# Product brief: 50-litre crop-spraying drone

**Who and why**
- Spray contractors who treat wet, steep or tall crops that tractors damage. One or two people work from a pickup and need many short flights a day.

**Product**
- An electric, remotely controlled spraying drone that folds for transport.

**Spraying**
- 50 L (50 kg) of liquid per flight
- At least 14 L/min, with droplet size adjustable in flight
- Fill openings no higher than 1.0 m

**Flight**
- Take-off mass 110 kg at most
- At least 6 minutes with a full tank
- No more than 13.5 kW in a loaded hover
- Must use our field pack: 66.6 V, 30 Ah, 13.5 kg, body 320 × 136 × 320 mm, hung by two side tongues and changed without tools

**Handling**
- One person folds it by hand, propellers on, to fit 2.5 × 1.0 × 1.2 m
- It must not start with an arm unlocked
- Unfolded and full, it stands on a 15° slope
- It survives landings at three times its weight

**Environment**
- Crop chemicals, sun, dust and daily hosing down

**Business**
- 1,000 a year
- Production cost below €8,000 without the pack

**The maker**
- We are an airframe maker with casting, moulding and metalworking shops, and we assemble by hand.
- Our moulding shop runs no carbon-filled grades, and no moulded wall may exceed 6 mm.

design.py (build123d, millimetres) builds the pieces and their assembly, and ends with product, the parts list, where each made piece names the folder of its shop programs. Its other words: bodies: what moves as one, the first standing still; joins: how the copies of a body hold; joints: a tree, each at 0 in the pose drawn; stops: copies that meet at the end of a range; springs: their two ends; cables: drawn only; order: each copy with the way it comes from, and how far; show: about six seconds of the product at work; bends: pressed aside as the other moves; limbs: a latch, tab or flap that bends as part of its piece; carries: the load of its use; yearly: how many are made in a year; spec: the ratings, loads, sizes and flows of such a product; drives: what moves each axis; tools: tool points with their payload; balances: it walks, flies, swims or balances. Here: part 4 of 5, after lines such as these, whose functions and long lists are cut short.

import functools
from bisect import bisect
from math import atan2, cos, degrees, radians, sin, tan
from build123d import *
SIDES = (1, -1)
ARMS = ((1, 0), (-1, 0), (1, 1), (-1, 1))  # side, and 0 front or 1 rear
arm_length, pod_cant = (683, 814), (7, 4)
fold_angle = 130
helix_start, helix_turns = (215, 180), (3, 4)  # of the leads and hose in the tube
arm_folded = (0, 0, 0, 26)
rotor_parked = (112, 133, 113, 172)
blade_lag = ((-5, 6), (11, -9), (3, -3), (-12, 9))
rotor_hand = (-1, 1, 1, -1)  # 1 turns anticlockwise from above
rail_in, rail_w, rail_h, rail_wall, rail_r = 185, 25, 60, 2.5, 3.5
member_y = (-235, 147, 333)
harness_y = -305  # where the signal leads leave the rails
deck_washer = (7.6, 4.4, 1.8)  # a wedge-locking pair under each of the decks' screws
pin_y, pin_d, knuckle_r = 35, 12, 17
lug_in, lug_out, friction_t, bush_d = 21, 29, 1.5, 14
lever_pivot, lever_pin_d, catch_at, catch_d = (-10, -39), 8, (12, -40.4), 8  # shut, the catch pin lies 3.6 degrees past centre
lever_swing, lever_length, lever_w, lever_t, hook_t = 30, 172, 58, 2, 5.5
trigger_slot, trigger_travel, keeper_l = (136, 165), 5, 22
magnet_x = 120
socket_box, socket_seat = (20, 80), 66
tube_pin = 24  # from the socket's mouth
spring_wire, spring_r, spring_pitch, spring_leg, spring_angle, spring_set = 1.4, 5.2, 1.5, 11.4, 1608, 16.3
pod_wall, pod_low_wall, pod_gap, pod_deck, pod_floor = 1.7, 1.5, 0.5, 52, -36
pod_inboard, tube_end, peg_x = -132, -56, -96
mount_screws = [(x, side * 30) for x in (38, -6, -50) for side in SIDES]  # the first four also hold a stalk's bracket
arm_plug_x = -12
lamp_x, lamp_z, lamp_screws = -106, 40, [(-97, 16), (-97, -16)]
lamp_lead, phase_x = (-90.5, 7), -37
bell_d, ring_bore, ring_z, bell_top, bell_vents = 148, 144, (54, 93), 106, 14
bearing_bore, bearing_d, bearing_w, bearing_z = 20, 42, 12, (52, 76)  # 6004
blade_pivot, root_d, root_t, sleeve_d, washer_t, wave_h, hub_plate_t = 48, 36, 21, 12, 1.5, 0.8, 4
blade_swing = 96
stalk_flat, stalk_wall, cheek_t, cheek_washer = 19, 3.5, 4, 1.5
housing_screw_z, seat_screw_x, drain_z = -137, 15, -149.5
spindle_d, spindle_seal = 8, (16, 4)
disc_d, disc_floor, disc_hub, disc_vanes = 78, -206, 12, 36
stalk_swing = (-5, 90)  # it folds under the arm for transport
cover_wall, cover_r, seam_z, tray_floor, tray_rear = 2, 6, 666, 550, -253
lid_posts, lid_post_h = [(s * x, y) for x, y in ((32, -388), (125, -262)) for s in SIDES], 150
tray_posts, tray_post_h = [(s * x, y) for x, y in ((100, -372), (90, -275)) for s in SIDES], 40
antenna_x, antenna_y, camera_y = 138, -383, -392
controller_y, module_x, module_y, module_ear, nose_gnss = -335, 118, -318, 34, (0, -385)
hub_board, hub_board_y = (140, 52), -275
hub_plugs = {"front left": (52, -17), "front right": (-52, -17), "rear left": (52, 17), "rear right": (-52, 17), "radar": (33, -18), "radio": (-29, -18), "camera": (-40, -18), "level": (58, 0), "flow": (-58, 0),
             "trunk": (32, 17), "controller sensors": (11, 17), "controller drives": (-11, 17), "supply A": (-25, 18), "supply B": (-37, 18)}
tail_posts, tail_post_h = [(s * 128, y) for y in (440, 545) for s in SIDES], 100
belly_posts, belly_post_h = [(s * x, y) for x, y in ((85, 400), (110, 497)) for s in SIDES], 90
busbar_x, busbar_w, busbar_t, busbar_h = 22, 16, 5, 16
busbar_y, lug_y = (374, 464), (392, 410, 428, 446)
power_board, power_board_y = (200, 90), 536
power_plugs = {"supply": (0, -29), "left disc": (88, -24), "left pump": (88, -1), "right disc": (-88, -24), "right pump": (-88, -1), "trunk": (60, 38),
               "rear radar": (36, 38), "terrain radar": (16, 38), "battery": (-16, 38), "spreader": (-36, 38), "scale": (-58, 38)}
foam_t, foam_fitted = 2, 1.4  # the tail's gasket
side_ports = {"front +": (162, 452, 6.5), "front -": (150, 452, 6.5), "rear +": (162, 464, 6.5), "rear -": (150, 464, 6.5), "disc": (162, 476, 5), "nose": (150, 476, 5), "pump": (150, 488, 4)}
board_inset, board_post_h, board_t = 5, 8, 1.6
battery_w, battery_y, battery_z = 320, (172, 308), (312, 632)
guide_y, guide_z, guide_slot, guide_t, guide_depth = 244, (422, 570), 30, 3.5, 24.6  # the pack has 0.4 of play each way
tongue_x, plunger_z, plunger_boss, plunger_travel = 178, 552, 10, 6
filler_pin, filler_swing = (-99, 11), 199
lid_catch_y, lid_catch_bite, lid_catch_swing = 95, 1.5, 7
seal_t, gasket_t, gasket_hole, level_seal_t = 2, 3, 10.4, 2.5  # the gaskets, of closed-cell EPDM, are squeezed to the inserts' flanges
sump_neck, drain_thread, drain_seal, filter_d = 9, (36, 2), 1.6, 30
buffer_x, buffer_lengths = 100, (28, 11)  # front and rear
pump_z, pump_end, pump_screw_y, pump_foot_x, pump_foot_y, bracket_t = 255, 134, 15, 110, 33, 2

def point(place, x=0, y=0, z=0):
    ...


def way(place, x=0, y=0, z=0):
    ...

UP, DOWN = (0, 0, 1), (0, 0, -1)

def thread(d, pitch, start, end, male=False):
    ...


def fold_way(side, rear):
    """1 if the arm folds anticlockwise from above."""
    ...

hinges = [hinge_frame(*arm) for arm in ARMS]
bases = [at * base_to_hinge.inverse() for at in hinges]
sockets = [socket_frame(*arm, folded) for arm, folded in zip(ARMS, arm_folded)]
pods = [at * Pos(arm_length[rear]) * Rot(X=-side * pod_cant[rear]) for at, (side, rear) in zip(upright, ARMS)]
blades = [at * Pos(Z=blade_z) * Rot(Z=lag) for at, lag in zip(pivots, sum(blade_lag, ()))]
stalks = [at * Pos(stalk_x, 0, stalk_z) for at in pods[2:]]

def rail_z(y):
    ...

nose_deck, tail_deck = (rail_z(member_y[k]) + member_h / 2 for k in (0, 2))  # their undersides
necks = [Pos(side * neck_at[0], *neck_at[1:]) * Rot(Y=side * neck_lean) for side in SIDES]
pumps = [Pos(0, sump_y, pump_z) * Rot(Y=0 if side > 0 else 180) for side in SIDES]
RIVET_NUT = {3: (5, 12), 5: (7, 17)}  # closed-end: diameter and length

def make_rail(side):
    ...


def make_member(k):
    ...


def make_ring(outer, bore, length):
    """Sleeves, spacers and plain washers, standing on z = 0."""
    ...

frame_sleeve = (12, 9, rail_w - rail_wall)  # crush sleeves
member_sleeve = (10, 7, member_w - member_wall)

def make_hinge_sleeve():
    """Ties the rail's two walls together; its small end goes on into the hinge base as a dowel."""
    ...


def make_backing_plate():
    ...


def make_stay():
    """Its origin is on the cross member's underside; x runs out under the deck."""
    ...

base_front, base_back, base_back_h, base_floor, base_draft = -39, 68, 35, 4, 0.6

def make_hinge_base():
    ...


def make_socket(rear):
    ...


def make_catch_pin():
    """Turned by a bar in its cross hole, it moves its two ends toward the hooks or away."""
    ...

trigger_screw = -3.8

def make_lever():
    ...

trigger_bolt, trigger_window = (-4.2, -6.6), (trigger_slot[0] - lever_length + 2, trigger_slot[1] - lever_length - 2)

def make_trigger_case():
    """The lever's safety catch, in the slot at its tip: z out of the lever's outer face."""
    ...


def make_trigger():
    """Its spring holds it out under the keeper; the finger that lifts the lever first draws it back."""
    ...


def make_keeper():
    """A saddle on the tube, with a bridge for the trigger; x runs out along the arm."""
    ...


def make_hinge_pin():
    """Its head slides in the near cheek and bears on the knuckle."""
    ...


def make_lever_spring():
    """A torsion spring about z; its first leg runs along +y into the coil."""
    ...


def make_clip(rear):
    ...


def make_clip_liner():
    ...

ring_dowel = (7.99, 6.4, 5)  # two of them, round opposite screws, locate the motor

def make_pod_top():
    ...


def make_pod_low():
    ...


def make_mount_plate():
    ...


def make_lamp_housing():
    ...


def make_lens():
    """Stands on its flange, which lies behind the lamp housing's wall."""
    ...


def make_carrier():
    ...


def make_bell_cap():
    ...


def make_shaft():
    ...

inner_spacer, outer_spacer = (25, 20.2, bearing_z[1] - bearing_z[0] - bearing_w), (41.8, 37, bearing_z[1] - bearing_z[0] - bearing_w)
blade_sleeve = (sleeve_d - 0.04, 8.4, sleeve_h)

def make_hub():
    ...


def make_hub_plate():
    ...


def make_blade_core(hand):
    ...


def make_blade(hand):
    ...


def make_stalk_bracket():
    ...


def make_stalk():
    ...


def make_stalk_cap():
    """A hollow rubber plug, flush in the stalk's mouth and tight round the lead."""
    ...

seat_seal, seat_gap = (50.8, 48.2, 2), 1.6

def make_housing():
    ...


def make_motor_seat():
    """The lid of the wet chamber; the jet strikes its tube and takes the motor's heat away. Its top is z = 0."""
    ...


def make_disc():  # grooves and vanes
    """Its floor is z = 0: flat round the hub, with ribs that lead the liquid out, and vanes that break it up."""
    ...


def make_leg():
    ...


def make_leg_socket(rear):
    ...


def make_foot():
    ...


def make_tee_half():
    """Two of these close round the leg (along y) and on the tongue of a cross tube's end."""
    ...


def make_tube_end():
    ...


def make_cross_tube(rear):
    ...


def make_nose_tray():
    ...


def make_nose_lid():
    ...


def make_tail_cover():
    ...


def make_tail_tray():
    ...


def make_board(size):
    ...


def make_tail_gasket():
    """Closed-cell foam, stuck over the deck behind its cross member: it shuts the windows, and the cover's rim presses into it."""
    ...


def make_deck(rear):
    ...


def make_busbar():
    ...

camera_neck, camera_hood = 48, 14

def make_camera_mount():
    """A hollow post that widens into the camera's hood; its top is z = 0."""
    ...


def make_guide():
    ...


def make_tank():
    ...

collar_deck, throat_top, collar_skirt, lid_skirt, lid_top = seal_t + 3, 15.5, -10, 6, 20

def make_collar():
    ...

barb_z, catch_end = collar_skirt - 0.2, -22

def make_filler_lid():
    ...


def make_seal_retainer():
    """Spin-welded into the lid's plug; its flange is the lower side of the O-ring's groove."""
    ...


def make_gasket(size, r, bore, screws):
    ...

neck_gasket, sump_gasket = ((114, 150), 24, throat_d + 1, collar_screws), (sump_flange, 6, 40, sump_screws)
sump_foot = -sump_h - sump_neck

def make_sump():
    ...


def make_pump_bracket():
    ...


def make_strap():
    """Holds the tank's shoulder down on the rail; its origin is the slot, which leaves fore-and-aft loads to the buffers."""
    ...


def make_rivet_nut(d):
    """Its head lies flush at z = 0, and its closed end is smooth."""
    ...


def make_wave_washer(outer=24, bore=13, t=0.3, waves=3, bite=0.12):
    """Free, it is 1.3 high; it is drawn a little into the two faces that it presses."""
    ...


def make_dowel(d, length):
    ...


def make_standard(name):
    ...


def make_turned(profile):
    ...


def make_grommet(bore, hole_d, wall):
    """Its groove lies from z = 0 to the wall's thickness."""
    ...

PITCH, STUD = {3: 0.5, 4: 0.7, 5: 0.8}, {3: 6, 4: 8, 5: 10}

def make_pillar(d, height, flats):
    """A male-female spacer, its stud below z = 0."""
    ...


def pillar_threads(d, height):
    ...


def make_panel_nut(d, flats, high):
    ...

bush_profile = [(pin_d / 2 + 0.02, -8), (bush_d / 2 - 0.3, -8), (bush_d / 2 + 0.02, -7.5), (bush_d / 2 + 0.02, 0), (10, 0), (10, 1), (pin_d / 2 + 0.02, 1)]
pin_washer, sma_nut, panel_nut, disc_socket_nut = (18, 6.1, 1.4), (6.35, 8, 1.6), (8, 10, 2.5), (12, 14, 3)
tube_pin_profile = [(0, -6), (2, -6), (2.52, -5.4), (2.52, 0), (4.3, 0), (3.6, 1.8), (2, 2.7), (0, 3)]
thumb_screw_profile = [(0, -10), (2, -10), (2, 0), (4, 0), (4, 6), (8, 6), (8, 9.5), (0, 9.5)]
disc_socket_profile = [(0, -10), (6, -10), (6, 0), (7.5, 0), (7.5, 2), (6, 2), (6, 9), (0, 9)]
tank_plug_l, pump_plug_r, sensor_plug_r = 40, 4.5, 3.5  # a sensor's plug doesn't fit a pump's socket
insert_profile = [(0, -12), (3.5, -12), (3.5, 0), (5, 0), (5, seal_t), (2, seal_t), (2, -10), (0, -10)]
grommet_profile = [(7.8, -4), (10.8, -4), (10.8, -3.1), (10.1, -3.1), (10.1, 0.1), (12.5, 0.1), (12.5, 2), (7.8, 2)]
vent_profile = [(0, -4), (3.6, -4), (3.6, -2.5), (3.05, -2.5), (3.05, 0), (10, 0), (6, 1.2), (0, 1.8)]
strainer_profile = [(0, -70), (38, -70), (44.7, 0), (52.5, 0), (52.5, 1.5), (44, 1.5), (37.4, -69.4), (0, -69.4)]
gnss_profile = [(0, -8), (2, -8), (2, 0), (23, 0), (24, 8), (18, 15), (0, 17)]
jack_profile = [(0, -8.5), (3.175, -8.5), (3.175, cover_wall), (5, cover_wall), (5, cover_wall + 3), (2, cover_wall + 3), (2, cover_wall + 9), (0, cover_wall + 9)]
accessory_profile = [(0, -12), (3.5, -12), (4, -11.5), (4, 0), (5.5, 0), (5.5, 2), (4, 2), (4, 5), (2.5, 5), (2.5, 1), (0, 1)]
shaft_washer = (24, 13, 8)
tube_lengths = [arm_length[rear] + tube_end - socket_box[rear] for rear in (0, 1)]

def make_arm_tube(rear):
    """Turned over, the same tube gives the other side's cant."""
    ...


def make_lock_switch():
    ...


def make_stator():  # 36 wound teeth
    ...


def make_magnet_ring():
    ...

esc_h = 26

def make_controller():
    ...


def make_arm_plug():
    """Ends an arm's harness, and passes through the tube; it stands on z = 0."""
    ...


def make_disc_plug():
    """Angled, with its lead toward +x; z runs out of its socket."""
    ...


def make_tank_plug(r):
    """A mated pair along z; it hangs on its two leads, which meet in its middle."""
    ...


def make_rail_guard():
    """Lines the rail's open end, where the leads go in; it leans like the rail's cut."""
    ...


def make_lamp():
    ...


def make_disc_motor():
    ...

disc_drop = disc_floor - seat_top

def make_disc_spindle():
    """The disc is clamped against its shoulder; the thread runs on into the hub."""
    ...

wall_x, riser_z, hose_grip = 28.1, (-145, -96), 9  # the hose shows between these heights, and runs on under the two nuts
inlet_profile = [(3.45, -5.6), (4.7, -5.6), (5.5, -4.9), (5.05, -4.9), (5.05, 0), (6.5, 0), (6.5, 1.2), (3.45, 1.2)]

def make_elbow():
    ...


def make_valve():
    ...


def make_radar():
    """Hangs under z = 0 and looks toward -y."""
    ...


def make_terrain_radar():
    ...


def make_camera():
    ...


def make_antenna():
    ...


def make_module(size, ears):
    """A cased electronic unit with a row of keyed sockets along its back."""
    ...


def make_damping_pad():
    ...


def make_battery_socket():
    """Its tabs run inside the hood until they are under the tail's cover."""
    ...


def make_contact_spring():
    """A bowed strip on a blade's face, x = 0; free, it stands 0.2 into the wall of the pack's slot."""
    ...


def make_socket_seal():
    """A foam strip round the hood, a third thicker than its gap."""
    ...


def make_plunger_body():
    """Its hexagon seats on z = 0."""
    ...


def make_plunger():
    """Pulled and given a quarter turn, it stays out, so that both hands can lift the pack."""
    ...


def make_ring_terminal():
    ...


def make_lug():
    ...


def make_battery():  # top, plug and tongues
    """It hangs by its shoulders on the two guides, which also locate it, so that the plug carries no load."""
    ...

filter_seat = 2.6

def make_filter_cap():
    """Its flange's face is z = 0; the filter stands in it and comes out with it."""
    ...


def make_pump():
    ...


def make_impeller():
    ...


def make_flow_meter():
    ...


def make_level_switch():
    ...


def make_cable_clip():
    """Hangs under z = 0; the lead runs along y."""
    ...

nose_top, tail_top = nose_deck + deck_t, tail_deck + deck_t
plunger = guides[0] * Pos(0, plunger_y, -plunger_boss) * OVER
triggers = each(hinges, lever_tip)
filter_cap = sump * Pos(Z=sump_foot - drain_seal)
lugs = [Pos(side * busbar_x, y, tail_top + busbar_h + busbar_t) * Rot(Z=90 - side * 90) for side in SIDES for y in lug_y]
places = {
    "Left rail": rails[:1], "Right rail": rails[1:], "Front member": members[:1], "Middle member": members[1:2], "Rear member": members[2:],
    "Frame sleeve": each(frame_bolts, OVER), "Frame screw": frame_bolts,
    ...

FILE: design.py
# Screws without a lock nut carry a locking patch, which these names leave out
standard_parts = {
    "Frame screw": "ISO7380 M8x40", "Hinge screw": "ISO4762 M6x45", "Clip screw": "ISO7380 M5x12", "Guide screw": "ISO7380 M5x12", "Cable clip screw": "ISO7380 M3x8",
    "Catch screw": "ISO4026 M4x8", "Trigger screw": "ISO7380 M3x4", "Stay screw": "ISO7380 M4x10", "Stay bolt": "ISO7380 M4x12", "Stay nut": "ISO10511 M4",
    "Pin screw": "ISO7380 M6x12", "Magnet screw": "ISO7380 M3x8", "Sealing washer": "NYLON M3", "Pillar nut": "ISO10511 M4", "Insulator nut": "ISO10511 M5",
    "Pod screw": "ISO4762 M5x20", "Plate screw": "ISO7380 M4x12", "Controller screw": "ISO7380 M4x12", "Bracket screw": "ISO7380 M4x16",
    "Lamp screw": "TAPPING 2.9x13", "Carrier screw": "ISO4762 M6x20", "Shaft nut": "ISO10511 M12", "Hub screw": "ISO4762 M6x20",
    "Bolt washer": "ISO7089 M8", "Blade bolt": "ISO7380 M8x40", "Stalk bolt": "ISO4017 M6x60", "Stalk wing nut": "DIN315 M6",
    "Stalk insert": "INSERT M3x4", "Housing screw": "ISO7380 M3x8", "Disc motor screw": "ISO7380 M3x8", "Disc nut": "DIN315 M4",
    "Socket screw": "ISO7380 M6x40", "Leg bolt": "ISO7380 M5x45", "Leg nut": "ISO10511 M5", "Foot screw": "ISO7380 M4x16", "Foot nut": "ISO10511 M4",
    "Tee screw": "ISO7380 M5x20", "Tee nut": "ISO10511 M5", "End bolt": "ISO7380 M5x45", "End nut": "ISO10511 M5",
    "Deck screw": "ISO7380 M4x12", "Cover screw": "ISO7380 M4x10", "Module screw": "ISO7380 M3x6", "Board screw": "ISO7380 M3x6", "Radar screw": "ISO7380 M4x10",
    "Camera screw": "ISO7380 M3x8", "Mount screw": "TAPPING 3.5x13", "Plug screw": "ISO4762 M4x12", "Tab screw": "ISO4762 M6x12", "Insulator screw": "ISO4762 M5x12",
    "Lug screw": "ISO4762 M5x8", "Collar screw": "ISO7380 M4x12", "Lid seal": "ORING 100x3", "Sump screw": "ISO7380 M4x12",
    "Pump screw": "ISO7380 M4x10", "Tank screw": "ISO7380 M4x10", "Strap screw": "ISO7380 M5x12",
}


def copies(name, piece=None):
    piece = make_standard(standard_parts[name]) if piece is None else piece
    return [at * piece for at in places[name]]


if __name__ == "__main__":
    assembly = Compound(children=[
        *copies("Left rail", make_rail(1)),  # Left rail
        *copies("Right rail", make_rail(-1)),  # Right rail
        *copies("Front member", make_member(0)),  # Front member
        *copies("Middle member", make_member(1)),  # Middle member
        *copies("Rear member", make_member(2)),  # Rear member
        *copies("Frame sleeve", make_ring(*frame_sleeve)),  # Frame sleeve
        *copies("Frame screw"),  # Frame screw
        *copies("Hinge base", make_hinge_base()),  # Hinge base
        *copies("Hinge sleeve", make_hinge_sleeve()),  # Hinge sleeve
        *copies("Backing plate", make_backing_plate()),  # Backing plate
        *copies("Hinge screw"),  # Hinge screw
        *copies("Rail nut", make_rivet_nut(5)),  # Rail nut
        *copies("Cable clip nut", make_rivet_nut(3)),  # Cable clip nut
        *copies("Rail guard", make_rail_guard()),  # Rail guard
        *copies("Front clip", make_clip(0)),  # Front clip
        *copies("Rear clip", make_clip(1)),  # Rear clip
        *copies("Clip liner", make_clip_liner()),  # Clip liner
        *copies("Clip screw"),  # Clip screw
        *copies("Battery guide", make_guide()),  # Battery guide
        *copies("Guide screw"),  # Guide screw
        *copies("Plunger body", make_plunger_body()),  # Plunger body
        *copies("Plunger", make_plunger()),  # Plunger
        *copies("Port grommet", make_grommet(16, 20, rail_wall)),  # Port grommet
        *copies("Hinge grommet", make_grommet(20, 24, rail_wall + base_floor)),  # Hinge grommet
        *copies("Cable clip", make_cable_clip()),  # Cable clip
        *copies("Cable clip screw"),  # Cable clip screw
        *copies("Front socket", make_socket(0)),  # Front socket
        *copies("Rear socket", make_socket(1)),  # Rear socket
        *copies("Hinge bush", make_turned(bush_profile)),  # Hinge bush
        *copies("Friction washer", make_ring(20, pin_d + 0.2, friction_t)),  # Friction washer
        *copies("Hinge pin", make_hinge_pin()),  # Hinge pin
        *copies("Pin washer", make_ring(*pin_washer)),  # Pin washer
        *copies("Pin screw"),  # Pin screw
        *copies("Catch pin", make_catch_pin()),  # Catch pin
        *copies("Catch screw"),  # Catch screw
        *copies("Lever", make_lever()),  # Lever
        *copies("Lever pin", make_dowel(lever_pin_d, 80)),  # Lever pin
        *copies("Lever spring", make_lever_spring()),  # Lever spring
        *copies("Trigger case", make_trigger_case()),  # Trigger case
        *copies("Trigger", make_trigger()),  # Trigger
        *copies("Trigger screw"),  # Trigger screw
        *copies("Keeper", make_keeper()),  # Keeper
        *copies("Lever magnet", make_ring(10, 3, 3)),  # Lever magnet
        *copies("Magnet screw"),  # Magnet screw
        *copies("Front tube", make_arm_tube(0)),  # Front tube
        *copies("Rear tube", make_arm_tube(1)),  # Rear tube
        *copies("Lock switch", make_lock_switch()),  # Lock switch
        *copies("Tube pin", make_turned(tube_pin_profile)),  # Tube pin
        *copies("Pod top", make_pod_top()),  # Pod top
        *copies("Pod bottom", make_pod_low()),  # Pod bottom
        *copies("Pod screw"),  # Pod screw
        *copies("Speed controller", make_controller()),  # Speed controller
        *copies("Arm plug", make_arm_plug()),  # Arm plug
        *copies("Pod plate", make_mount_plate()),  # Pod plate
        *copies("Plate screw"),  # Plate screw
        *copies("Controller screw"),  # Controller screw
        *copies("Bracket screw"),  # Bracket screw
        *copies("Hose grommet", make_grommet(12.4, 16, pod_low_wall)),  # Hose grommet
        *copies("Disc socket", make_turned(disc_socket_profile)),  # Disc socket
        *copies("Disc socket nut", make_panel_nut(*disc_socket_nut)),  # Disc socket nut
        *copies("Disc plug", make_disc_plug()),  # Disc plug
        *copies("Phase grommet", make_grommet(12.4, 16, pod_wall)),  # Phase grommet
        *copies("Lamp housing", make_lamp_housing()),  # Lamp housing
        *copies("Lamp lens", make_lens()),  # Lamp lens
        *copies("Lamp", make_lamp()),  # Lamp
        *copies("Lamp screw"),  # Lamp screw
        *copies("Ring dowel", make_ring(*ring_dowel)),  # Ring dowel
        *copies("Stator carrier", make_carrier()),  # Stator carrier
        *copies("Carrier screw"),  # Carrier screw
        *copies("Stator", make_stator()),  # Stator
        *copies("Bearing outer ring", make_ring(bearing_d, 27.6, bearing_w)),  # Bearing outer ring
        *copies("Bearing inner ring", make_ring(27, bearing_bore, bearing_w)),  # Bearing inner ring
        *copies("Outer spacer", make_ring(*outer_spacer)),  # Outer spacer
        *copies("Inner spacer", make_ring(*inner_spacer)),  # Inner spacer
        *copies("Bell cap", make_bell_cap()),  # Bell cap
        *copies("Magnet ring", make_magnet_ring()),  # Magnet ring
        *copies("Rotor shaft", make_shaft()),  # Rotor shaft
        *copies("Shaft washer", make_ring(*shaft_washer)),  # Shaft washer
        *copies("Shaft nut"),  # Shaft nut
        *copies("Hub", make_hub()),  # Hub
        *copies("Hub screw"),  # Hub screw
        *copies("Hub plate", make_hub_plate()),  # Hub plate
        *copies("Anticlockwise blade", make_blade(1)),  # Anticlockwise blade
        *copies("Clockwise blade", make_blade(-1)),  # Clockwise blade
        *copies("Anticlockwise core", make_blade_core(1)),  # Anticlockwise core
        *copies("Clockwise core", make_blade_core(-1)),  # Clockwise core
        *copies("Blade sleeve", make_ring(*blade_sleeve)),  # Blade sleeve
        *copies("Blade washer", make_ring(30, sleeve_d, washer_t)),  # Blade washer
        *copies("Blade spring washer", make_wave_washer()),  # Blade spring washer
        *copies("Bolt washer"),  # Bolt washer
        *copies("Blade bolt"),  # Blade bolt
        *copies("Stalk bracket", make_stalk_bracket()),  # Stalk bracket
        *copies("Stalk", make_stalk()),  # Stalk
        *copies("Stalk cap", make_stalk_cap()),  # Stalk cap
        *copies("Stalk washer", make_ring(24, 6.4, cheek_washer + 0.2)),  # Stalk washer
        *copies("Stalk bolt"),  # Stalk bolt
        *copies("Stalk wing nut"),  # Stalk wing nut
        *copies("Stalk insert"),  # Stalk insert
        *copies("Atomiser housing", make_housing()),  # Atomiser housing
        *copies("Housing screw"),  # Housing screw
        *copies("Motor seat", make_motor_seat()),  # Motor seat
        *copies("Seat seal", make_ring(*seat_seal)),  # Seat seal
        *copies("Shaft seal", make_ring(spindle_seal[0] + 0.1, spindle_d - 0.1, spindle_seal[1])),  # Shaft seal
        *copies("Disc motor", make_disc_motor()),  # Disc motor
        *copies("Disc spindle", make_disc_spindle()),  # Disc spindle
        *copies("Sealing washer"),  # Sealing washer
        *copies("Disc motor screw"),  # Disc motor screw
        *copies("Disc", make_disc()),  # Disc
        *copies("Disc nut"),  # Disc nut
        *copies("Inlet grommet", make_turned(inlet_profile)),  # Inlet grommet
        *copies("Elbow", make_elbow()),  # Elbow
        *copies("Riser hose", make_ring(12, 8, riser_z[1] - riser_z[0] + 2 * hose_grip)),  # Riser hose
        *copies("Valve", make_valve()),  # Valve
        *copies("Leg", make_leg()),  # Leg
        *copies("Front leg socket", make_leg_socket(0)),  # Front leg socket
        *copies("Rear leg socket", make_leg_socket(1)),  # Rear leg socket
        *copies("Member sleeve", make_ring(*member_sleeve)),  # Member sleeve
        *copies("Socket screw"),  # Socket screw
        *copies("Leg bolt"),  # Leg bolt
        *copies("Leg nut"),  # Leg nut
        *copies("Foot", make_foot()),  # Foot
        *copies("Foot screw"),  # Foot screw
        *copies("Foot nut"),  # Foot nut
        *copies("Tee half", make_tee_half()),  # Tee half
        *copies("Tee screw"),  # Tee screw
        *copies("Tee nut"),  # Tee nut
        *copies("Tube end", make_tube_end()),  # Tube end
        *copies("End bolt"),  # End bolt
        *copies("End nut"),  # End nut
        *copies("Front cross tube", make_cross_tube(0)),  # Front cross tube
        *copies("Rear cross tube", make_cross_tube(1)),  # Rear cross tube
        *copies("Nose deck", make_deck(0)),  # Nose deck
        *copies("Tail deck", make_deck(1)),  # Tail deck
        *copies("Deck lock washer", make_ring(*deck_washer)),  # Deck lock washer
        *copies("Deck screw"),  # Deck screw
        *copies("Deck stay", make_stay()),  # Deck stay
        *copies("Stay screw"),  # Stay screw
        *copies("Stay bolt"),  # Stay bolt
        *copies("Stay nut"),  # Stay nut
        *copies("Tail gasket", make_tail_gasket()),  # Tail gasket
        *copies("Nose tray", make_nose_tray()),  # Nose tray
        *copies("Nose lid", make_nose_lid()),  # Nose lid
        *copies("Tail cover", make_tail_cover()),  # Tail cover
        *copies("Tail tray", make_tail_tray()),  # Tail tray
        *copies("Lid pillar", make_pillar(4, lid_post_h, 7)),  # Lid pillar
        *copies("Tray pillar", make_pillar(4, tray_post_h, 7)),  # Tray pillar
        *copies("Tail pillar", make_pillar(4, tail_post_h, 7)),  # Tail pillar
        *copies("Belly pillar", make_pillar(4, belly_post_h, 7)),  # Belly pillar
        *copies("Pillar nut"),  # Pillar nut
        *copies("Cover screw"),  # Cover screw
        *copies("Satellite antenna", make_turned(gnss_profile)),  # Satellite antenna
        *copies("Damping pad", make_damping_pad()),  # Damping pad
        *copies("Flight controller", make_module((84, 56, 22), 0)),  # Flight controller
        *copies("RTK receiver", make_module((58, 50, 16), module_ear)),  # RTK receiver
        *copies("Radio", make_module((58, 54, 22), module_ear)),  # Radio
        *copies("Module screw"),  # Module screw
        *copies("Hub board", make_board(hub_board)),  # Hub board
        *copies("Power board", make_board(power_board)),  # Power board
        *copies("Board pillar", make_pillar(3, board_post_h, 5.5)),  # Board pillar
        *copies("Board screw"),  # Board screw
        *copies("Radar", make_radar()),  # Radar
        *copies("Terrain radar", make_terrain_radar()),  # Terrain radar
        *copies("Radar screw"),  # Radar screw
        *copies("Camera mount", make_camera_mount()),  # Camera mount
        *copies("Camera", make_camera()),  # Camera
        *copies("Camera screw"),  # Camera screw
        *copies("Mount screw"),  # Mount screw
        *copies("Antenna socket", make_turned(jack_profile)),  # Antenna socket
        *copies("Antenna nut", make_panel_nut(*sma_nut)),  # Antenna nut
        *copies("Antenna", make_antenna()),  # Antenna
        *copies("Accessory socket", make_turned(accessory_profile)),  # Accessory socket
        *copies("Accessory nut", make_panel_nut(*panel_nut)),  # Accessory nut
        *copies("Battery socket", make_battery_socket()),  # Battery socket
        *copies("Contact spring", make_contact_spring()),  # Contact spring
        *copies("Socket seal", make_socket_seal()),  # Socket seal
        *copies("Plug screw"),  # Plug screw
        *copies("Busbar", make_busbar()),  # Busbar
        *copies("Insulator", make_pillar(5, busbar_h, 15)),  # Insulator
        *copies("Insulator nut"),  # Insulator nut
        *copies("Tab screw"),  # Tab screw
        *copies("Ring terminal", make_ring_terminal()),  # Ring terminal
        *copies("Insulator screw"),  # Insulator screw
        *copies("Lug", make_lug()),  # Lug
        *copies("Lug screw"),  # Lug screw
        *copies("Battery", make_battery()),  # Battery
        *copies("Tank", make_tank()),  # Tank
        *copies("Tank insert", make_turned(insert_profile)),  # Tank insert
        *copies("Neck gasket", make_gasket(*neck_gasket)),  # Neck gasket
        *copies("Collar", make_collar()),  # Collar
        *copies("Collar screw"),  # Collar screw
        *copies("Strainer", make_turned(strainer_profile)),  # Strainer
        *copies("Filler lid", make_filler_lid()),  # Filler lid
        *copies("Lid seal"),  # Lid seal
        *copies("Seal retainer", make_seal_retainer()),  # Seal retainer
        *copies("Vent", make_turned(vent_profile)),  # Vent
        *copies("Lid pin", make_dowel(3, 55)),  # Lid pin
        *copies("Sump gasket", make_gasket(*sump_gasket)),  # Sump gasket
        *copies("Sump", make_sump()),  # Sump
        *copies("Sump screw"),  # Sump screw
        *copies("Filter", make_ring(filter_d + 0.04, filter_d - 1.4, seal_t - sump_foot + drain_seal - filter_seat)),  # Filter
        *copies("Filter cap", make_filter_cap()),  # Filter cap
        *copies("Cap seal", make_ring(43, drain_thread[0] - 0.1, 2)),  # Cap seal
        *copies("Grommet", make_turned(grommet_profile)),  # Grommet
        *copies("Pump", make_pump()),  # Pump
        *copies("Impeller", make_impeller()),  # Impeller
        *copies("Pump bracket", make_pump_bracket()),  # Pump bracket
        *copies("Pump screw"),  # Pump screw
        *copies("Flow meter", make_flow_meter()),  # Flow meter
        *copies("Level seal", make_ring(20, 11.8, level_seal_t)),  # Level seal
        *copies("Level switch", make_level_switch()),  # Level switch
        *copies("Tank screw"),  # Tank screw
        *copies("Tank strap", make_strap()),  # Tank strap
        *copies("Strap screw"),  # Strap screw
        *copies("Thumb screw", make_turned(thumb_screw_profile)),  # Thumb screw
        *copies("Front buffer", make_ring(30, 18, buffer_lengths[0])),  # Front buffer
        *copies("Rear buffer", make_ring(36, 16, buffer_lengths[1])),  # Rear buffer
        *copies("Tank plug", make_tank_plug(pump_plug_r)),  # Tank plug
        *copies("Sensor plug", make_tank_plug(sensor_plug_r)),  # Sensor plug
    ])


# ---------------------------------------------------------------- The product

def made(name, material, finish, **more):
    return {name: {"folder": name.lower().replace(" ", "_"), "material": material, "finish": finish, **more}}


def unit(name, sold_as, finish, material, grams=None, **more):
    return {name: {"bought": sold_as, "finish": finish, "material": material, **({"grams": grams} if grams else {}), **more}}


def ids(name, part=0, of=1):
    """The copies of a piece, or one of several equal shares of them."""
    count = len(places[name]) // of
    return [f"{name}-{part * count + k + 1}" for k in range(count)]


def one(name, k=0):
    return f"{name}-{k + 1}"


def paired(k, front, rear):
    return one(rear if k > 1 else front, k % 2)


def blade_id(j, part="blade"):
    hand = rotor_hand[j // 2]
    return one(f"Anticlockwise {part}" if hand > 0 else f"Clockwise {part}", 2 * rotor_hand[:j // 2].count(hand) + j % 2)


def xyz(vector):
    return [round(v, 4) for v in vector]


BLACK, PAINT, ANODISED, RED = "#1c1d1e plastic", "#242526 paint", "#202122 anodised aluminium", "#f5224c plastic"
A380, NYLON, STEEL = "aluminium A380", "PA6-GF30", "stainless steel"
M3, M4 = (3, 0.5), (4, 0.7)

pieces = {name: {"bought": size, **({} if size.startswith(("ORING", "INSERT", "NYLON")) else {"finish": STEEL})} for name, size in standard_parts.items()}
for names, material, finish in (
        (("Left rail", "Right rail", "Front member", "Middle member", "Rear member", "Leg", "Front cross tube", "Rear cross tube", "Nose deck", "Tail deck", "Pod plate", "Backing plate", "Motor seat"),
         "aluminium 6061-T6", ANODISED),
        (("Frame sleeve", "Member sleeve", "Outer spacer", "Inner spacer"), "aluminium 6061-T6", "aluminium"), (("Hinge sleeve",), "aluminium 7075-T6", "aluminium"),
        (("Hinge base", "Front socket", "Rear socket", "Pod top", "Pod bottom", "Bell cap", "Front leg socket", "Rear leg socket"), A380, PAINT),
        (("Stator carrier",), A380, "aluminium"), (("Hub", "Hub plate"), "aluminium 7075-T6", ANODISED),
        (("Lever",), "alloy steel 42CrMo4", PAINT), (("Hinge pin",), "stainless steel 420", "blackened steel"), (("Catch pin",), "stainless steel 420", STEEL),
        (("Blade sleeve",), "stainless steel 303", STEEL), (("Rotor shaft",), "stainless steel 420", STEEL),
        (("Front clip", "Rear clip", "Battery guide", "Stalk bracket", "Stalk", "Atomiser housing", "Tee half", "Tube end", "Camera mount", "Keeper"), NYLON, BLACK),
        (("Anticlockwise blade", "Clockwise blade", "Anticlockwise core", "Clockwise core"), NYLON, "#2b2c2e plastic"),
        (("Nose tray", "Tail tray", "Lamp housing"), "ASA", BLACK), (("Nose lid", "Tail cover"), "ASA", RED), (("Lamp lens",), "PC", "#e8e8e8 plastic"),
        (("Disc",), "acetal (POM)", BLACK), (("Collar", "Filler lid"), "PP", "#55524e plastic"), (("Sump", "Seal retainer"), "PP", BLACK), (("Tank",), "HDPE", "#f1f0ea plastic"),
        (("Clip liner", "Foot", "Stalk cap"), "rubber EPDM", "black rubber"), (("Tail gasket", "Neck gasket", "Sump gasket"), "foam", "black rubber"), (("Busbar",), "copper", "copper"),
        (("Pump bracket", "Tank strap", "Deck stay"), "aluminium 5052-H32", ANODISED), (("Hub board", "Power board"), "FR4", "green plastic")):
    for name in names:
        pieces |= made(name, material, finish)
pieces |= made("Lever spring", "stainless spring steel 301", STEEL, flexible=True)
TRIGGER, PLUNGER = "sprung slide latch, 5 mm stroke, 8 N", "indexing plunger M12 x 1.5 with rest position, 6 mm pin"
DISC_MOTOR, BLADE_SOCKET = "sealed brushless motor 40 x 42 with driver, 18S, 500 W", "hooded blade socket 400 A, 700 A for 10 s, 100 V, with signal contacts"
for entry in (
        unit("Cable clip", "nylon P-clip 8 mm", BLACK, "PA6"),
        *[unit(name, f"closed-end rivet nut M{d}, flush head", "aluminium", "aluminium", threads=[thread(d, PITCH[d], [0, 0, 0], [0, 0, 2 - RIVET_NUT[d][1]])])
          for name, d in (("Rail nut", 5), ("Cable clip nut", 3))],
        unit("Rail guard", "edge liner for a 60 x 25 x 2.5 tube", BLACK, "LDPE"),
        unit("Plunger body", PLUNGER, STEEL, STEEL, 14, threads=[thread(12, 1.5, [0, 0, 0], [0, 0, -16], True)]), unit("Plunger", PLUNGER, BLACK, STEEL, 14),
        unit("Hinge bush", "flanged bronze bush 12 x 14 x 9", "bronze", "phosphor bronze"),
        unit("Friction washer", "friction washer 12.2 x 20 x 1.5", "#4a3526 plastic", "phenolic laminate"),
        unit("Pin washer", "conical spring washer 6.1 x 18 x 1.4", STEEL, "stainless spring steel 301"),
        unit("Deck lock washer", "wedge lock washer pair DIN 25201 for M4, 4.4 x 7.6 x 1.8", STEEL, STEEL),
        unit("Lever pin", "hardened stainless dowel pin ISO 8734, 8 x 80", STEEL, "stainless steel 420"),
        unit("Trigger case", TRIGGER, BLACK, NYLON, threads=[thread(*M3, [trigger_screw, 0, -lever_t], [trigger_screw, 0, trigger_bolt[0]])]), unit("Trigger", TRIGGER, BLACK, STEEL),
        unit("Tube pin", "grooved pin with round head ISO 8746, 5 x 6", "blackened steel", STEEL),
        unit("Ring dowel", "hollow dowel 8 x 6.4 x 5", STEEL, STEEL),
        unit("Arm plug", "sealed plug with two 150 A and six signal contacts", BLACK, "PA6", 15),
        unit("Disc socket", "sealed M12 panel socket, 12 A", STEEL, "brass", 9, threads=[thread(12, 1, [0, 0, 0], [0, 0, -10], True), thread(12, 1, [0, 0, 2], [0, 0, 9], True)]),
        unit("Disc socket nut", "panel nut M12 x 1", "brass", "brass", threads=[thread(12, 1, [0, 0, 0], [0, 0, disc_socket_nut[2]])]),
        unit("Disc plug", "sealed angled M12 plug, 12 A", BLACK, "PA6", 9, threads=[thread(12, 1, [0, 0, 2], [0, 0, 9])]),
        unit("Tank plug", "sealed in-line plug and socket, four poles, 100 V 5 A", BLACK, "PA6", 8),
        unit("Sensor plug", "sealed miniature in-line plug and socket, four poles, 30 V 1 A", BLACK, "PA6", 5),
        unit("Lid pin", "knurled hinge pin 3 x 55", STEEL, STEEL),
        unit("Hinge grommet", "cable grommet 20 x 24", "black rubber", "rubber EPDM"), unit("Phase grommet", "cable grommet 12 x 16", "black rubber", "rubber EPDM"),
        unit("Port grommet", "cable grommet 16 x 20", "black rubber", "rubber EPDM"),
        unit("Hose grommet", "cable grommet 12 x 16", "black rubber", "rubber EPDM"), unit("Shaft washer", "thick washer DIN 7989, 13 x 24 x 8", STEEL, STEEL),
        unit("Lever magnet", "pot magnet 10 x 3 with M3 thread", STEEL, "steel", threads=[thread(*M3, [0, 0, 0], [0, 0, 3])]),
        unit("Front tube", f"carbon fibre tube 50 x 46 x {tube_lengths[0]}, cut and drilled", "#2e2f2e plastic", "carbon fibre", 285),
        unit("Rear tube", f"carbon fibre tube 50 x 46 x {tube_lengths[1]}, cut and drilled", "#2e2f2e plastic", "carbon fibre", 317),
        unit("Lock switch", "potted Hall switch 5 V", BLACK, "PA6", 3),
        unit("Speed controller", "potted sensorless speed controller 18S 80 A, 200 A peak, CAN and PWM, with a sealed socket", "aluminium", "aluminium", 330, threads=[thread(*M4, [x, y, 0], [x, y, 10]) for x, y in mount_screws]),
        unit("Lamp", "LED position lamp module 12 V 1 W", "white plastic", "FR4", 5),
        unit("Stator", "frameless outrunner motor 138 x 25, 45 rpm/V, 18S, 4 kW", "copper", "steel", 1080),
        unit("Magnet ring", "frameless outrunner motor 138 x 25, 45 rpm/V, 18S, 4 kW", PAINT, "steel", 440),
        {name: {"bought": "BEARING 6004"} for name in ("Bearing outer ring", "Bearing inner ring")},
        unit("Blade washer", "PTFE thrust washer 12 x 30 x 1.5", BLACK, "PTFE"),
        unit("Blade spring washer", "wave spring washer 13 x 24 x 0.3, 1.3 high when free", STEEL, "stainless spring steel 301", flexible=True),
        unit("Stalk washer", "rubber washer 6 x 24", "black rubber", "rubber EPDM"),
        unit("Seat seal", "flat sealing ring 48 x 51 x 2", "black rubber", "rubber FKM"),
        unit("Inlet grommet", "pipe grommet 7 x 10", "black rubber", "rubber FKM"), unit("Level seal", "flat sealing ring 12 x 20 x 2.5", "black rubber", "rubber EPDM"),
        unit("Shaft seal", "shaft seal 8 x 16 x 4", "black rubber", "rubber FKM"),
        unit("Disc motor", DISC_MOTOR, "aluminium", "aluminium", 140, threads=[thread(*M3, [s * seat_screw_x, 0, 0], [s * seat_screw_x, 0, 6.5]) for s in SIDES]),
        unit("Disc spindle", DISC_MOTOR, STEEL, STEEL, 60, threads=[thread(*M4, [0, 0, disc_drop - 1], [0, 0, disc_drop - 12], True)]),
        unit("Elbow", "elbow, 7 mm barb to a nut for 12 x 8 hose", BLACK, "acetal (POM)"),
        unit("Riser hose", "polyurethane hose 12 x 8", "#ecebe4 plastic", "TPU"),
        unit("Valve", "in-line drip-stop valve with nuts for 12 x 8 hose", BLACK, "acetal (POM)", 16),
        *[unit(name, f"hexagon spacer M4 x {h}, male-female", "aluminium", "aluminium", threads=pillar_threads(4, h))
          for name, h in (("Lid pillar", lid_post_h), ("Tray pillar", tray_post_h), ("Tail pillar", tail_post_h), ("Belly pillar", belly_post_h))],
        unit("Board pillar", f"hexagon spacer M3 x {board_post_h}, male-female", "brass", "brass", threads=pillar_threads(3, board_post_h)),
        unit("Insulator", f"stand-off insulator M5 x {busbar_h}", "#8a2a20 plastic", "PBT-GF30", threads=pillar_threads(5, busbar_h)),
        unit("Satellite antenna", "RTK satellite antenna with M4 stud", "white plastic", "ASA", 40, threads=[thread(*M4, [0, 0, 0], [0, 0, -8], True)]),
        unit("Damping pad", "adhesive damping pad 80 x 52 x 3", "grey plastic", "foam"),
        unit("Flight controller", "sealed flight controller with two supply inputs, 5 V 3 W, three inertial units and two barometers", "#30343a paint", "aluminium", 120),
        unit("RTK receiver", "sealed RTK receiver 5 V 1.5 W", "aluminium", "aluminium", 60),
        unit("Radio", "sealed control and video radio 12 V 4 W", "#30343a paint", "aluminium", 80),
        unit("Radar", "obstacle radar 12 V 2 W", "#4a4c4b plastic", "ASA", 130, threads=[thread(*M4, [s * 30, 0, 0], [s * 30, 0, -10]) for s in SIDES]),
        unit("Terrain radar", "terrain radar 12 V 1.5 W", "#4a4c4b plastic", "ASA", 80, threads=[thread(*M4, [s * 32, 0, 0], [s * 32, 0, 10]) for s in SIDES]),
        unit("Camera", "sealed camera with lamp 12 V 4 W", "#9a9c9c plastic", "PC", 75, threads=[thread(*M3, [s * 27, 0, 0], [s * 27, 0, -8]) for s in SIDES]),
        unit("Antenna socket", "SMA bulkhead socket", "brass", "brass", threads=[thread(6.35, 0.706, [0, 0, 0], [0, 0, -8.5], True)]),
        unit("Antenna nut", "SMA panel nut", "blackened steel", STEEL, threads=[thread(6.35, 0.706, [0, 0, 0], [0, 0, sma_nut[2]])]),
        unit("Antenna", "rod antenna 2.4 GHz, SMA", BLACK, "ASA", 22, threads=[thread(6.35, 0.706, [0, 0, 0], [0, 0, -8])]),
        unit("Accessory socket", "sealed M8 panel socket", "#d9823b plastic", "PA6", 4, threads=[thread(8, 0.5, [0, 0, 0], [0, 0, -11.5], True)]),
        unit("Accessory nut", "panel nut M8 x 0.5", "brass", "brass", threads=[thread(8, 0.5, [0, 0, 0], [0, 0, panel_nut[2]])]),
        unit("Contact spring", BLADE_SOCKET, "silver", "phosphor bronze", flexible=True), unit("Socket seal", "adhesive closed-cell foam strip 6 x 3", "black rubber", "foam"),
        unit("Battery socket", BLADE_SOCKET, BLACK, "PBT-GF30", 215,
             threads=[thread(6, 1, [s * busbar_x, busbar_y[0] - member_y[2], busbar_h], [s * busbar_x, busbar_y[0] - member_y[2], busbar_h - 7]) for s in SIDES]),
        unit("Lug", "flag cable lug M5, 10 mm2", "tin", "copper", 5), unit("Ring terminal", "flag ring terminal M5, 4 mm2", "tin", "copper", 2),
        unit("Battery", "lithium battery pack 18S 66.6 V 30 Ah, 20 C for 10 s, with protection, thermistor and precharge", "#5d534b plastic", "PC", 13500),
        unit("Tank insert", "closed-end rivet nut M4 with a seal under its head", STEEL, STEEL, threads=[thread(*M4, [0, 0, seal_t], [0, 0, -10])]),
        unit("Strainer", "filler strainer basket 105 mm", "white plastic", "PP"),
        unit("Vent", "two-way umbrella and duckbill vent valve 6 mm", "black rubber", "silicone"),
        unit("Filter", "mesh filter element 30 x 48", STEEL, STEEL, 8), unit("Cap seal", "flat sealing ring 36 x 43 x 2", "black rubber", "rubber FKM"),
        unit("Filter cap", "winged filter cap M36 x 2", BLACK, "PP", threads=[thread(*drain_thread, [0, 0, 0], [0, 0, drain_seal + sump_neck + 2], True)]),
        unit("Thumb screw", "knurled thumb screw DIN 464, M4 x 10", "blackened steel", STEEL, threads=[thread(*M4, [0, 0, 0], [0, 0, -10], True)]),
        unit("Front buffer", "hollow rubber buffer 30 x 28", "black rubber", "rubber EPDM"), unit("Rear buffer", "hollow rubber buffer 36 x 11", "black rubber", "rubber EPDM"),
        unit("Grommet", "pipe grommet 16 x 20", "black rubber", "rubber FKM"),
        unit("Pump", "brushless pump motor with impeller and driver, 18S, 8 L/min, 100 W", BLACK, "PP-GF30", 270, threads=[thread(*M4, [pump_end, s * pump_screw_y, 0], [pump_end - 10, s * pump_screw_y, 0]) for s in SIDES]),
        unit("Impeller", "brushless pump motor with impeller and driver, 18S, 8 L/min, 100 W", "white plastic", "PP-GF30", 45),
        unit("Flow meter", "twin flow meter 12 V 0.5 W", BLACK, "PP-GF30", 110),
        unit("Level switch", "optical level switch 5 V", "#e4efe4 plastic", "PP", 12)):
    pieces |= entry

ARM_NAMES, SIDE_NAMES, RAILS = ("front left", "front right", "rear left", "rear right"), ("left", "right"), ("Left rail-1", "Right rail-1")


def shares(names, part, of):
    return [copy for name in names for copy in ids(name, part, of)]


bodies, joins, joints, stops, drives, springs, limbs = {"frame": ["Left rail-1"]}, [], [], [], [], [], []


def joint(kind, name, on, moves, at, axis, **more):
    joints.append({"name": name, "type": kind, "on": on, "moves": moves, "at": xyz(at), "axis": xyz(axis), **more})


hinge, slide = functools.partial(joint, "hinge"), functools.partial(joint, "slide")


def stop(name, at, *between):
    stops.append({"joint": name, "at": at, "between": list(between)})


def unlatched(name):
    return {f"{name} trigger": trigger_travel, f"{name} latch": lever_swing}


RIGHT_REAR_OPEN = {**unlatched("rear right"), "rear right fold": -arm_folded[3]}
folded = []

for k, (name, (side, rear)) in enumerate(zip(ARM_NAMES, ARMS)):
    arm, lever, rotor = f"{name} arm", f"{name} lever", f"{name} bell"
    socket, tube, clip = paired(k, "Front socket", "Rear socket"), paired(k, "Front tube", "Rear tube"), paired(k, "Front clip", "Rear clip")
    bodies[arm] = [socket, tube, *shares(("Hinge bush", "Friction washer", "Catch pin", "Catch screw", "Keeper", "Lock switch", "Tube pin", "Phase grommet", "Pod top", "Pod bottom", "Pod screw",
                                          "Speed controller", "Arm plug", "Pod plate", "Controller screw", "Lamp housing", "Lamp lens", "Lamp", "Lamp screw", "Ring dowel", "Stator carrier", "Carrier screw", "Stator",
                                          "Bearing outer ring", "Outer spacer"), k, 4),
                   *shares(("Disc socket", "Disc socket nut", "Disc plug", "Hose grommet", "Bracket screw", "Stalk bracket", "Stalk bolt", "Stalk wing nut") if rear else ("Plate screw",), k % 2, 2)]
    bodies[lever] = shares(("Lever", "Lever magnet", "Magnet screw", "Trigger case", "Trigger screw"), k, 4)
    bodies[f"{name} trigger"] = [one("Trigger", k)]
    bodies[rotor] = shares(("Bell cap", "Magnet ring", "Rotor shaft", "Bearing inner ring", "Inner spacer", "Shaft washer", "Shaft nut", "Hub", "Hub screw", "Hub plate",
                            "Blade sleeve", "Blade washer", "Blade spring washer", "Bolt washer", "Blade bolt"), k, 4)
    joins += [[bush, socket, "press"] for bush in ids("Hinge bush", k, 4)] + [[ring, one("Stator carrier", k), "press"] for ring in ids("Bearing outer ring", k, 4)]
    joins += [[ring, one("Rotor shaft", k), "press"] for ring in ids("Bearing inner ring", k, 4)] + [[pin, socket, "press"] for pin in ids("Tube pin", k, 4)]
    joins += [[one("Friction washer", k), one("Hinge bush", 2 * k), "glue"], [one("Lever pin", k), one("Hinge base", k), "press"], [tube, socket, "glue"], [one("Keeper", k), tube, "glue"],
              [one("Arm plug", k), one("Speed controller", k), "press"],
              [one("Lock switch", k), tube, "glue"], [one("Pod top", k), tube, "clamp"], [one("Pod bottom", k), tube, "clamp"], [one("Lamp", k), one("Lamp lens", k), "glue"],
              [one("Stator", k), one("Stator carrier", k), "glue"], [one("Magnet ring", k), one("Bell cap", k), "glue"], [one("Rotor shaft", k), one("Bell cap", k), "press"],
              [one("Clip liner", k), clip, "glue"], [one("Hinge grommet", k), one("Hinge base", k), "press"], [one("Phase grommet", k), one("Pod top", k), "press"]]
    # To fold, the rotor stands across the arm and both blades are laid outward; on each side the front arm goes first
    across = (90 - rotor_parked[k]) * rotor_hand[k]
    stowed = {f"{name} rotor": across, f"{name} blade 1": -80 - blade_lag[k][0], f"{name} blade 2": 80 - blade_lag[k][1]}
    clear = {**(folded[k - 2] if rear else RIGHT_REAR_OPEN if side < 0 else {}), **unlatched(name), **stowed}
    folded.append({**unlatched(name), **stowed, f"{name} fold": fold_angle})
    hinge(f"{name} latch", "frame", lever, point(hinges[k], *lever_pivot), way(hinges[k], z=-1), range=[0, lever_swing], after={f"{name} trigger": trigger_travel})
    slide(f"{name} trigger", lever, f"{name} trigger", point(triggers[k], -15, 0, -5), way(triggers[k], -1), range=[0, trigger_travel], holds_by=[one("Trigger", k), one("Trigger case", k)])
    hinge(f"{name} fold", "frame", arm, point(hinges[k], 0, pin_y), way(hinges[k], z=1), range=[-arm_folded[k], fold_angle - arm_folded[k]], after=clear,
          holds_by=[one("Friction washer", k), one("Hinge base", k)])  # 15 N m with the pin's screw at 4.5 N m
    hinge(f"{name} rotor", arm, rotor, point(pods[k], z=bell_top), way(pods[k], z=rotor_hand[k]), **({"after": RIGHT_REAR_OPEN} if side < 0 else {}))
    for end in (0, 1):
        stop(f"{name} latch", end * lever_swing, one("Lever", k), one("Hinge base", k))
        stop(f"{name} trigger", end * trigger_travel, one("Trigger", k), one("Trigger case", k))
    stop(f"{name} fold", -arm_folded[k], socket, one("Hinge base", k))
    stop(f"{name} fold", fold_angle - arm_folded[k], tube, one("Clip liner", k))
    drives.append({"joint": f"{name} rotor", "by": [one("Stator", k), one("Magnet ring", k)], "rated": 17, "peak": 33, "speed": 15000})  # 16 N m lifts a quarter of the loaded weight
    coil = places["Lever spring"][k]
    springs.append({"copy": one("Lever spring", k), "from": ["frame", xyz(point(coil, spring_r, -spring_leg))],
                    "to": [lever, xyz(point(coil * Rot(Z=spring_angle), spring_r, spring_leg, spring_pitch * spring_angle / 360))]})
    for n in (0, 1):
        j, blade = 2 * k + n, f"{name} blade {n + 1}"
        bodies[blade] = [blade_id(j), blade_id(j, "core")]
        joins.append([*bodies[blade], "overmould"])
        hinge(blade, rotor, blade, blades[j].position, way(blades[j], z=1), range=[s * blade_swing - blade_lag[k][n] for s in (-1, 1)],
              holds_by=[one("Blade washer", 2 * j + 1), blade_id(j)], **({"after": RIGHT_REAR_OPEN} if side < 0 else {}))

for k, name in enumerate(SIDE_NAMES):
    stalk, spinner, impeller, lid = f"{name} stalk", f"{name} disc", f"{name} impeller", f"{name} lid"
    bodies[stalk] = shares(("Stalk", "Stalk cap", "Stalk insert", "Stalk washer", "Atomiser housing", "Housing screw", "Motor seat", "Seat seal", "Shaft seal", "Disc motor", "Sealing washer", "Disc motor screw",
                            "Inlet grommet", "Elbow", "Riser hose", "Valve"), k, 2)
    bodies[spinner] = shares(("Disc spindle", "Disc", "Disc nut"), k, 2)
    bodies[impeller] = [one("Impeller", k)]
    bodies[lid] = shares(("Filler lid", "Lid seal", "Seal retainer", "Vent"), k, 2)
    hinge(f"{name} stalk tilt", f"rear {name} arm", stalk, stalks[k].position, way(stalks[k], y=1), range=list(stalk_swing), holds_by=[one("Stalk washer", 2 * k), one("Stalk bracket", k)])
    for end in stalk_swing:
        stop(f"{name} stalk tilt", end, one("Stalk", k), one("Stalk bracket", k))
    hinge(f"{name} atomiser", stalk, spinner, point(stalks[k], z=disc_floor), way(stalks[k], z=-1))
    hinge(f"{name} pump", "frame", impeller, point(pumps[k], 60), way(pumps[k], 1))
    hinge(f"{name} filler", "frame", lid, point(necks[k], 0, *filler_pin), way(necks[k], 1), range=[0, filler_swing], after={f"{name} lid catch": lid_catch_swing},
          holds_by=[one("Lid seal", k), one("Collar", k)])
    limbs.append({"name": f"{name} lid catch", "of": one("Filler lid", k), "box": [[-11, 92.6, catch_end - 1], [11, lid_catch_y + 3, lid_skirt - 0.5]],
                  "at": xyz(point(necks[k], 0, lid_catch_y + 1, lid_skirt)), "axis": xyz(way(necks[k], 1)), "range": [0, lid_catch_swing]})
    stop(f"{name} filler", filler_swing, one("Filler lid", k), "Nose lid-1")
    drives += [{"joint": f"{name} atomiser", "by": [one("Disc motor", k), one("Disc spindle", k)], "rated": 0.32, "peak": 0.45, "speed": 90000},  # 0.32 N m brings 8 L/min to the rim's speed
               {"joint": f"{name} pump", "by": [one("Pump", k), one("Impeller", k)], "rated": 0.1, "peak": 0.2, "speed": 54000}]
    joins += [[one(a, k), one(b, k), how] for a, b, how in (("Shaft seal", "Motor seat", "press"), ("Stalk cap", "Stalk", "press"), ("Riser hose", "Elbow", "press"), ("Riser hose", "Valve", "press"), ("Lid seal", "Filler lid", "press"),
                                                            ("Vent", "Filler lid", "press"), ("Lid pin", "Collar", "press"),
                                                            ("Inlet grommet", "Atomiser housing", "press"), ("Elbow", "Inlet grommet", "press"))]
    joins.append([one("Seal retainer", k), one("Filler lid", k), "weld"])  # spin welded, before the O-ring goes on
    joins += [[one("Grommet", k), "Sump-1", "press"], [one("Hose grommet", k), one("Pod bottom", k + 2), "press"], [one("Strainer", k), "Tank-1", "rests"],
              [one("Front buffer", k), "Front member-1", "glue"], [one("Rear buffer", k), "Middle member-1", "glue"]]
    joins += [[one(part, k), RAILS[k], "press"] for part in ("Port grommet", "Rail guard")] + [[nut, RAILS[k], "crimp"] for nut in ids("Rail nut", k, 2) + ids("Cable clip nut", k, 2)]
joins += [[insert, one("Stalk", k), "press"] for k in (0, 1) for insert in ids("Stalk insert", k, 2)]  # knurled and set hot
joins += [[insert, "Tank-1", "crimp"] for insert in ids("Tank insert")] + [["Damping pad-1", "Nose deck-1", "glue"], ["Flight controller-1", "Damping pad-1", "glue"]]
joins += [["Tail gasket-1", "Tail deck-1", "glue"], ["Socket seal-1", "Battery socket-1", "glue"], ["Filter-1", "Filter cap-1", "press"], ["Cap seal-1", "Filter cap-1", "press"]]

bodies |= {"battery": ["Battery-1"], "plunger": ["Plunger-1"], "filter cap": ["Filter cap-1", "Cap seal-1", "Filter-1"]}
slide("battery latch", "frame", "plunger", plunger.position, way(plunger, z=1), range=[0, plunger_travel], holds_by=["Plunger-1", "Plunger body-1"])
slide("battery lift", "frame", "battery", (0, guide_y, plunger_z), UP, range=[0, guide_z[1] - battery_z[0]], after={"battery latch": plunger_travel}, comes_out=True, holds_by="hand")
joint("screw", "drain", "frame", "filter cap", filter_cap.position, DOWN, range=[0, 6 * 360], pitch=drain_thread[1], comes_out=True)
stop("battery lift", 0, "Battery-1", "Battery guide-1")
for end in (0, plunger_travel):
    stop("battery latch", end, "Plunger-1", "Plunger body-1")


def cable(d, finish, first, last, *runs):
    """Runs are a body and its points; first and last are the directions at the two ends."""
    stops = [(body, Vector(p)) for body, *points in runs for p in points]
    steps = [(b[1] - a[1]) for a, b in zip(stops, stops[1:])]
    ways = [Vector(first), *(a.normalized() * b.length + b.normalized() * a.length for a, b in zip(steps, steps[1:])), Vector(last)]
    cables.append({"d": d, "finish": finish, "through": [[body, xyz(p), xyz(v.normalized())] for (body, p), v in zip(stops, ways)]})


def within(place, *points):
    return [point(place, *p) for p in points]


def mirrored(side, *points):
    return [(side * x, y, z) for x, y, z in points]


def in_rail(side, lane, *stations):
    """Along the inside of a rail; the lane is outward and upward from its middle."""
    return [(side * (rail_in + rail_w / 2 + lane[0]), y, rail_z(y) + lane[1]) for y in stations]


def in_base(k, lane, *points):
    """Points along the rail and out of it, in a hinge base; the lane is outward and upward."""
    rise = 1 if way(bases[k], y=1).Z > 0 else -1
    return within(bases[k], *[(x, rise * lane[1], z + lane[0]) if z < -8 else (x + lane[0], rise * lane[1], z) for x, z in points])


def into_arm(k, lane, doubles_back, far):
    """Out of the rail, across the hinge and along the tube; the lane is toward the pin and upward."""
    side, rear = ARMS[k]
    a, b = lane[0], lane[1] * fold_way(side, rear)
    turning = [(4, -15), (24, -14), (39, -4), (41, 12), (30, 29)] if doubles_back else [(74, -16), (56, -14), (42, -4), (37, 14), (20, 32)]
    arm = within(sockets[k], *[(x, a, b) for x in (22, socket_box[rear] + socket_seat - tube_pin)]) + slack(k, a, b)
    return ("frame", *in_base(k, (0.3 * lane[0], 0.7 * lane[1]), *turning)), (f"{ARM_NAMES[k]} arm", *arm, *within(pods[k], (pod_inboard, *far[0][1:]), *far))


def slack(k, a, b, r=15):
    """Leads and hose lie in a loose helix in the tube; it gives what folding draws out, in a rear arm for the stalk as well."""
    rear = ARMS[k][1]
    turns, start, end, phase = helix_turns[rear], helix_start[rear], arm_length[rear] + pod_inboard - 60, atan2(b, a)
    steps = [(start + (end - start) * n / (4 * turns), phase + radians(90 * n)) for n in range(4 * turns + 1)]
    steps = [*[(start - lead_in, phase - 0.4) for lead_in in (60, 25)[rear:]], *steps, (end + 25, phase + 0.4)]
    return within(sockets[k], *[(x, r * cos(angle), r * sin(angle)) for x, angle in steps])


def plug_top(plugs, name, y, z):
    return Vector(plugs[name][0], y + plugs[name][1], z + board_post_h + board_t)


def hub_plug(name, rise=0):
    return plug_top(hub_plugs, name, hub_board_y, nose_top + rise)


def power_plug(name, rise=0):
    return plug_top(power_plugs, name, power_board_y, tail_top + rise)


def through_gasket(x, y, d, side=1):
    """Down and forward through a hole in the tail's gasket."""
    return mirrored(side, (x, y + 12, tail_top + 22), (x, y, tail_top + foam_t / 2), (x, y - 10, tail_deck - 11))


def to_rail(side, lane, port):
    """Down through the tail deck, out of the tray's notch and into the rail's open end."""
    return through_gasket(*side_ports[port], side) + mirrored(side, (172 + lane[0], 408, 457 + lane[1] / 2), (196 + lane[0], 376, 449 + lane[1] / 2)) + in_rail(side, lane, member_y[2])


def to_nose(side, lane):
    """Between the rear hinge's sleeves and on up the rail."""
    return in_rail(side, lane, 290) + in_base(3 - (side > 0), lane, (20, -rail_w / 2), (58, -rail_w / 2)) + in_rail(side, lane, member_y[1] - 6, 90, -180, member_y[0], -275)


def from_hub(side, name, shift):
    """From the hub board through the port in the rail's inner wall."""
    return [hub_plug(name), hub_plug(name, 9), *mirrored(side, (80, -277 + shift, 636), (140, -281 + shift, 620), (172, harness_y + shift, 613), (rail_in + 1, harness_y + shift, 609))]


def from_camera(shift):
    """Up the camera's post and through the nose deck; its two leads lie side by side."""
    return [(x - shift, y - shift / 2, z) for x, y, z in ((0, camera_y, tray_floor - camera_neck - 2.5), (0, camera_y, tray_floor - 6), (0, camera_y, tray_floor + 6), (-35, -380, 585), (-62, -362, 606))]


# Supply rails
#   66.6 V (76 full), 200 A in a loaded hover, 620 A for 10 s at full thrust: battery, blade socket, two busbars, a lug for each lead.
#   The pack's own protection trips at 700 A, and its switch cuts it; there is no stop button.
#   The power board takes up to 25 A by two 12 AWG leads. Each of its eight branches has a fuse of its own that breaks 1500 A, and none is shared.
#   5 V A, 1 A: the flight controller and, through it, the RTK receiver, 0.9 A together. 5 V B, 1 A: the controller's second input, and the switches behind resettable fuses.
#   12 V 1 A for the nose and 12 V 1 A for the tail. The trunk lead takes the first three to the hub board; the 5 V rails start at 5.4 V, for its drop.
# Motors
#   Rotors, 48 A each in hover and 150 peak: a speed controller in each pod, three 10 AWG leads to the stator. Its plug takes two 8 AWG leads from the busbars and a signal lead from the hub board.
#   Atomisers, 9 A each and 13 peak, and pumps, 2 A and 4 peak: drivers built in; one lead each from the power board, with a plug under the pod or beside the tank. There are no brakes, encoders or fans.
# Sensors and lamps
#   Lock switches: through the speed controllers' plugs to the hub board. Front radar, level switch and flow meter: hub board. Rear and terrain radars, battery data: power board.
#   Camera: video to the radio, supply from the hub board. Rod antennas: radio. Satellite antennas: RTK receiver. Position lamps: the speed controllers' 12 V outputs.
# Across each hinge the leads share a braided sleeve, and the hose holds a stainless coil against kinking; neither is drawn
cables = []
SHEATH, LIVE, HOSE = "black rubber", "#b02020 plastic", "#ecebe4 plastic"
lug_tops = [point(at, 9.75, 0, 16) for at in lugs]
esc_top, plug_back = pod_floor + pod_low_wall + esc_h, arm_plug_x - 18

for k, (name, (side, rear)) in enumerate(zip(ARM_NAMES, ARMS)):
    arm, pod, hand = f"{name} arm", pods[k], fold_way(side, rear)
    for pole, finish in zip(SIDES, (LIVE, SHEATH)):
        lug, lane, port = lug_tops[(pole < 0) * 4 + k], (3.4 * pole, 3.4 - 6.8 * rear), f"{'rear' if rear else 'front'} {'+' if pole > 0 else '-'}"
        arch = [lug + (side * 8, 0, 22 + 8 * (pole != side)), (side * 92, 412 + 24 * rear + 4 * pole, 552), (side * (136 + 5 * pole), 476 + 12 * rear, 540)]
        run = in_rail(side, lane, 290) if rear else to_nose(side, lane)
        frame, tube = into_arm(k, (-9, 4.5 * pole), rear, [(tube_end - 20, 7 * pole, -7), (plug_back, 8 * pole, esc_top + 6.5)])
        cable(6.5, finish, UP, way(pod, 1), ("frame", lug, *arch, *to_rail(side, lane, port), *run), frame, tube)
    run = in_rail(side, (-7.5, 3), -280, member_y[0], -180, 90, member_y[1] - 8) if rear else []
    frame, tube = into_arm(k, (7, 10), False, [(tube_end - 20, 0, -1), (plug_back, 0, esc_top + 6.5)])
    cable(5, SHEATH, UP, way(pod, 1), ("frame", *from_hub(side, name, 3 if rear else -3), *run), (frame[0], *frame[2:]), tube)
    cable(2.5, SHEATH, way(sockets[k], 1), way(pod, z=-1),
          (arm, *within(sockets[k], (magnet_x + 15, -21, 0), (200, -21, 0)), *within(pod, (pod_inboard, -21 * hand, 0), (tube_end, -20 * hand, 3), (-44, -21 * hand, 2), (-39, -21 * hand, esc_top))))
    for n in (-1, 0, 1):
        x, y = phase_x + (-1.6 if n else 2.9), 2.7 * n
        cable(5, SHEATH, way(pod, z=1), way(pod, -1), (arm, *within(pod, (5.5 * n - 22, -27, esc_top), (5.2 * n - 26, -20, 16), (x + 4, y, 38), (x, y, 51), (-48, 5.1 * n, 59), (-57.5, 5.2 * n, 60))))
    cable(2.5, SHEATH, way(pod, z=1), way(pod, -1), (arm, *within(pod, (-28, 27, esc_top), (-36, 20, 18), (-55, lamp_lead[1], 29), (-82, lamp_lead[1], 29.5), (*lamp_lead, lamp_z - 2), (-102, 6, 53), (-125.1, 4, 54))))
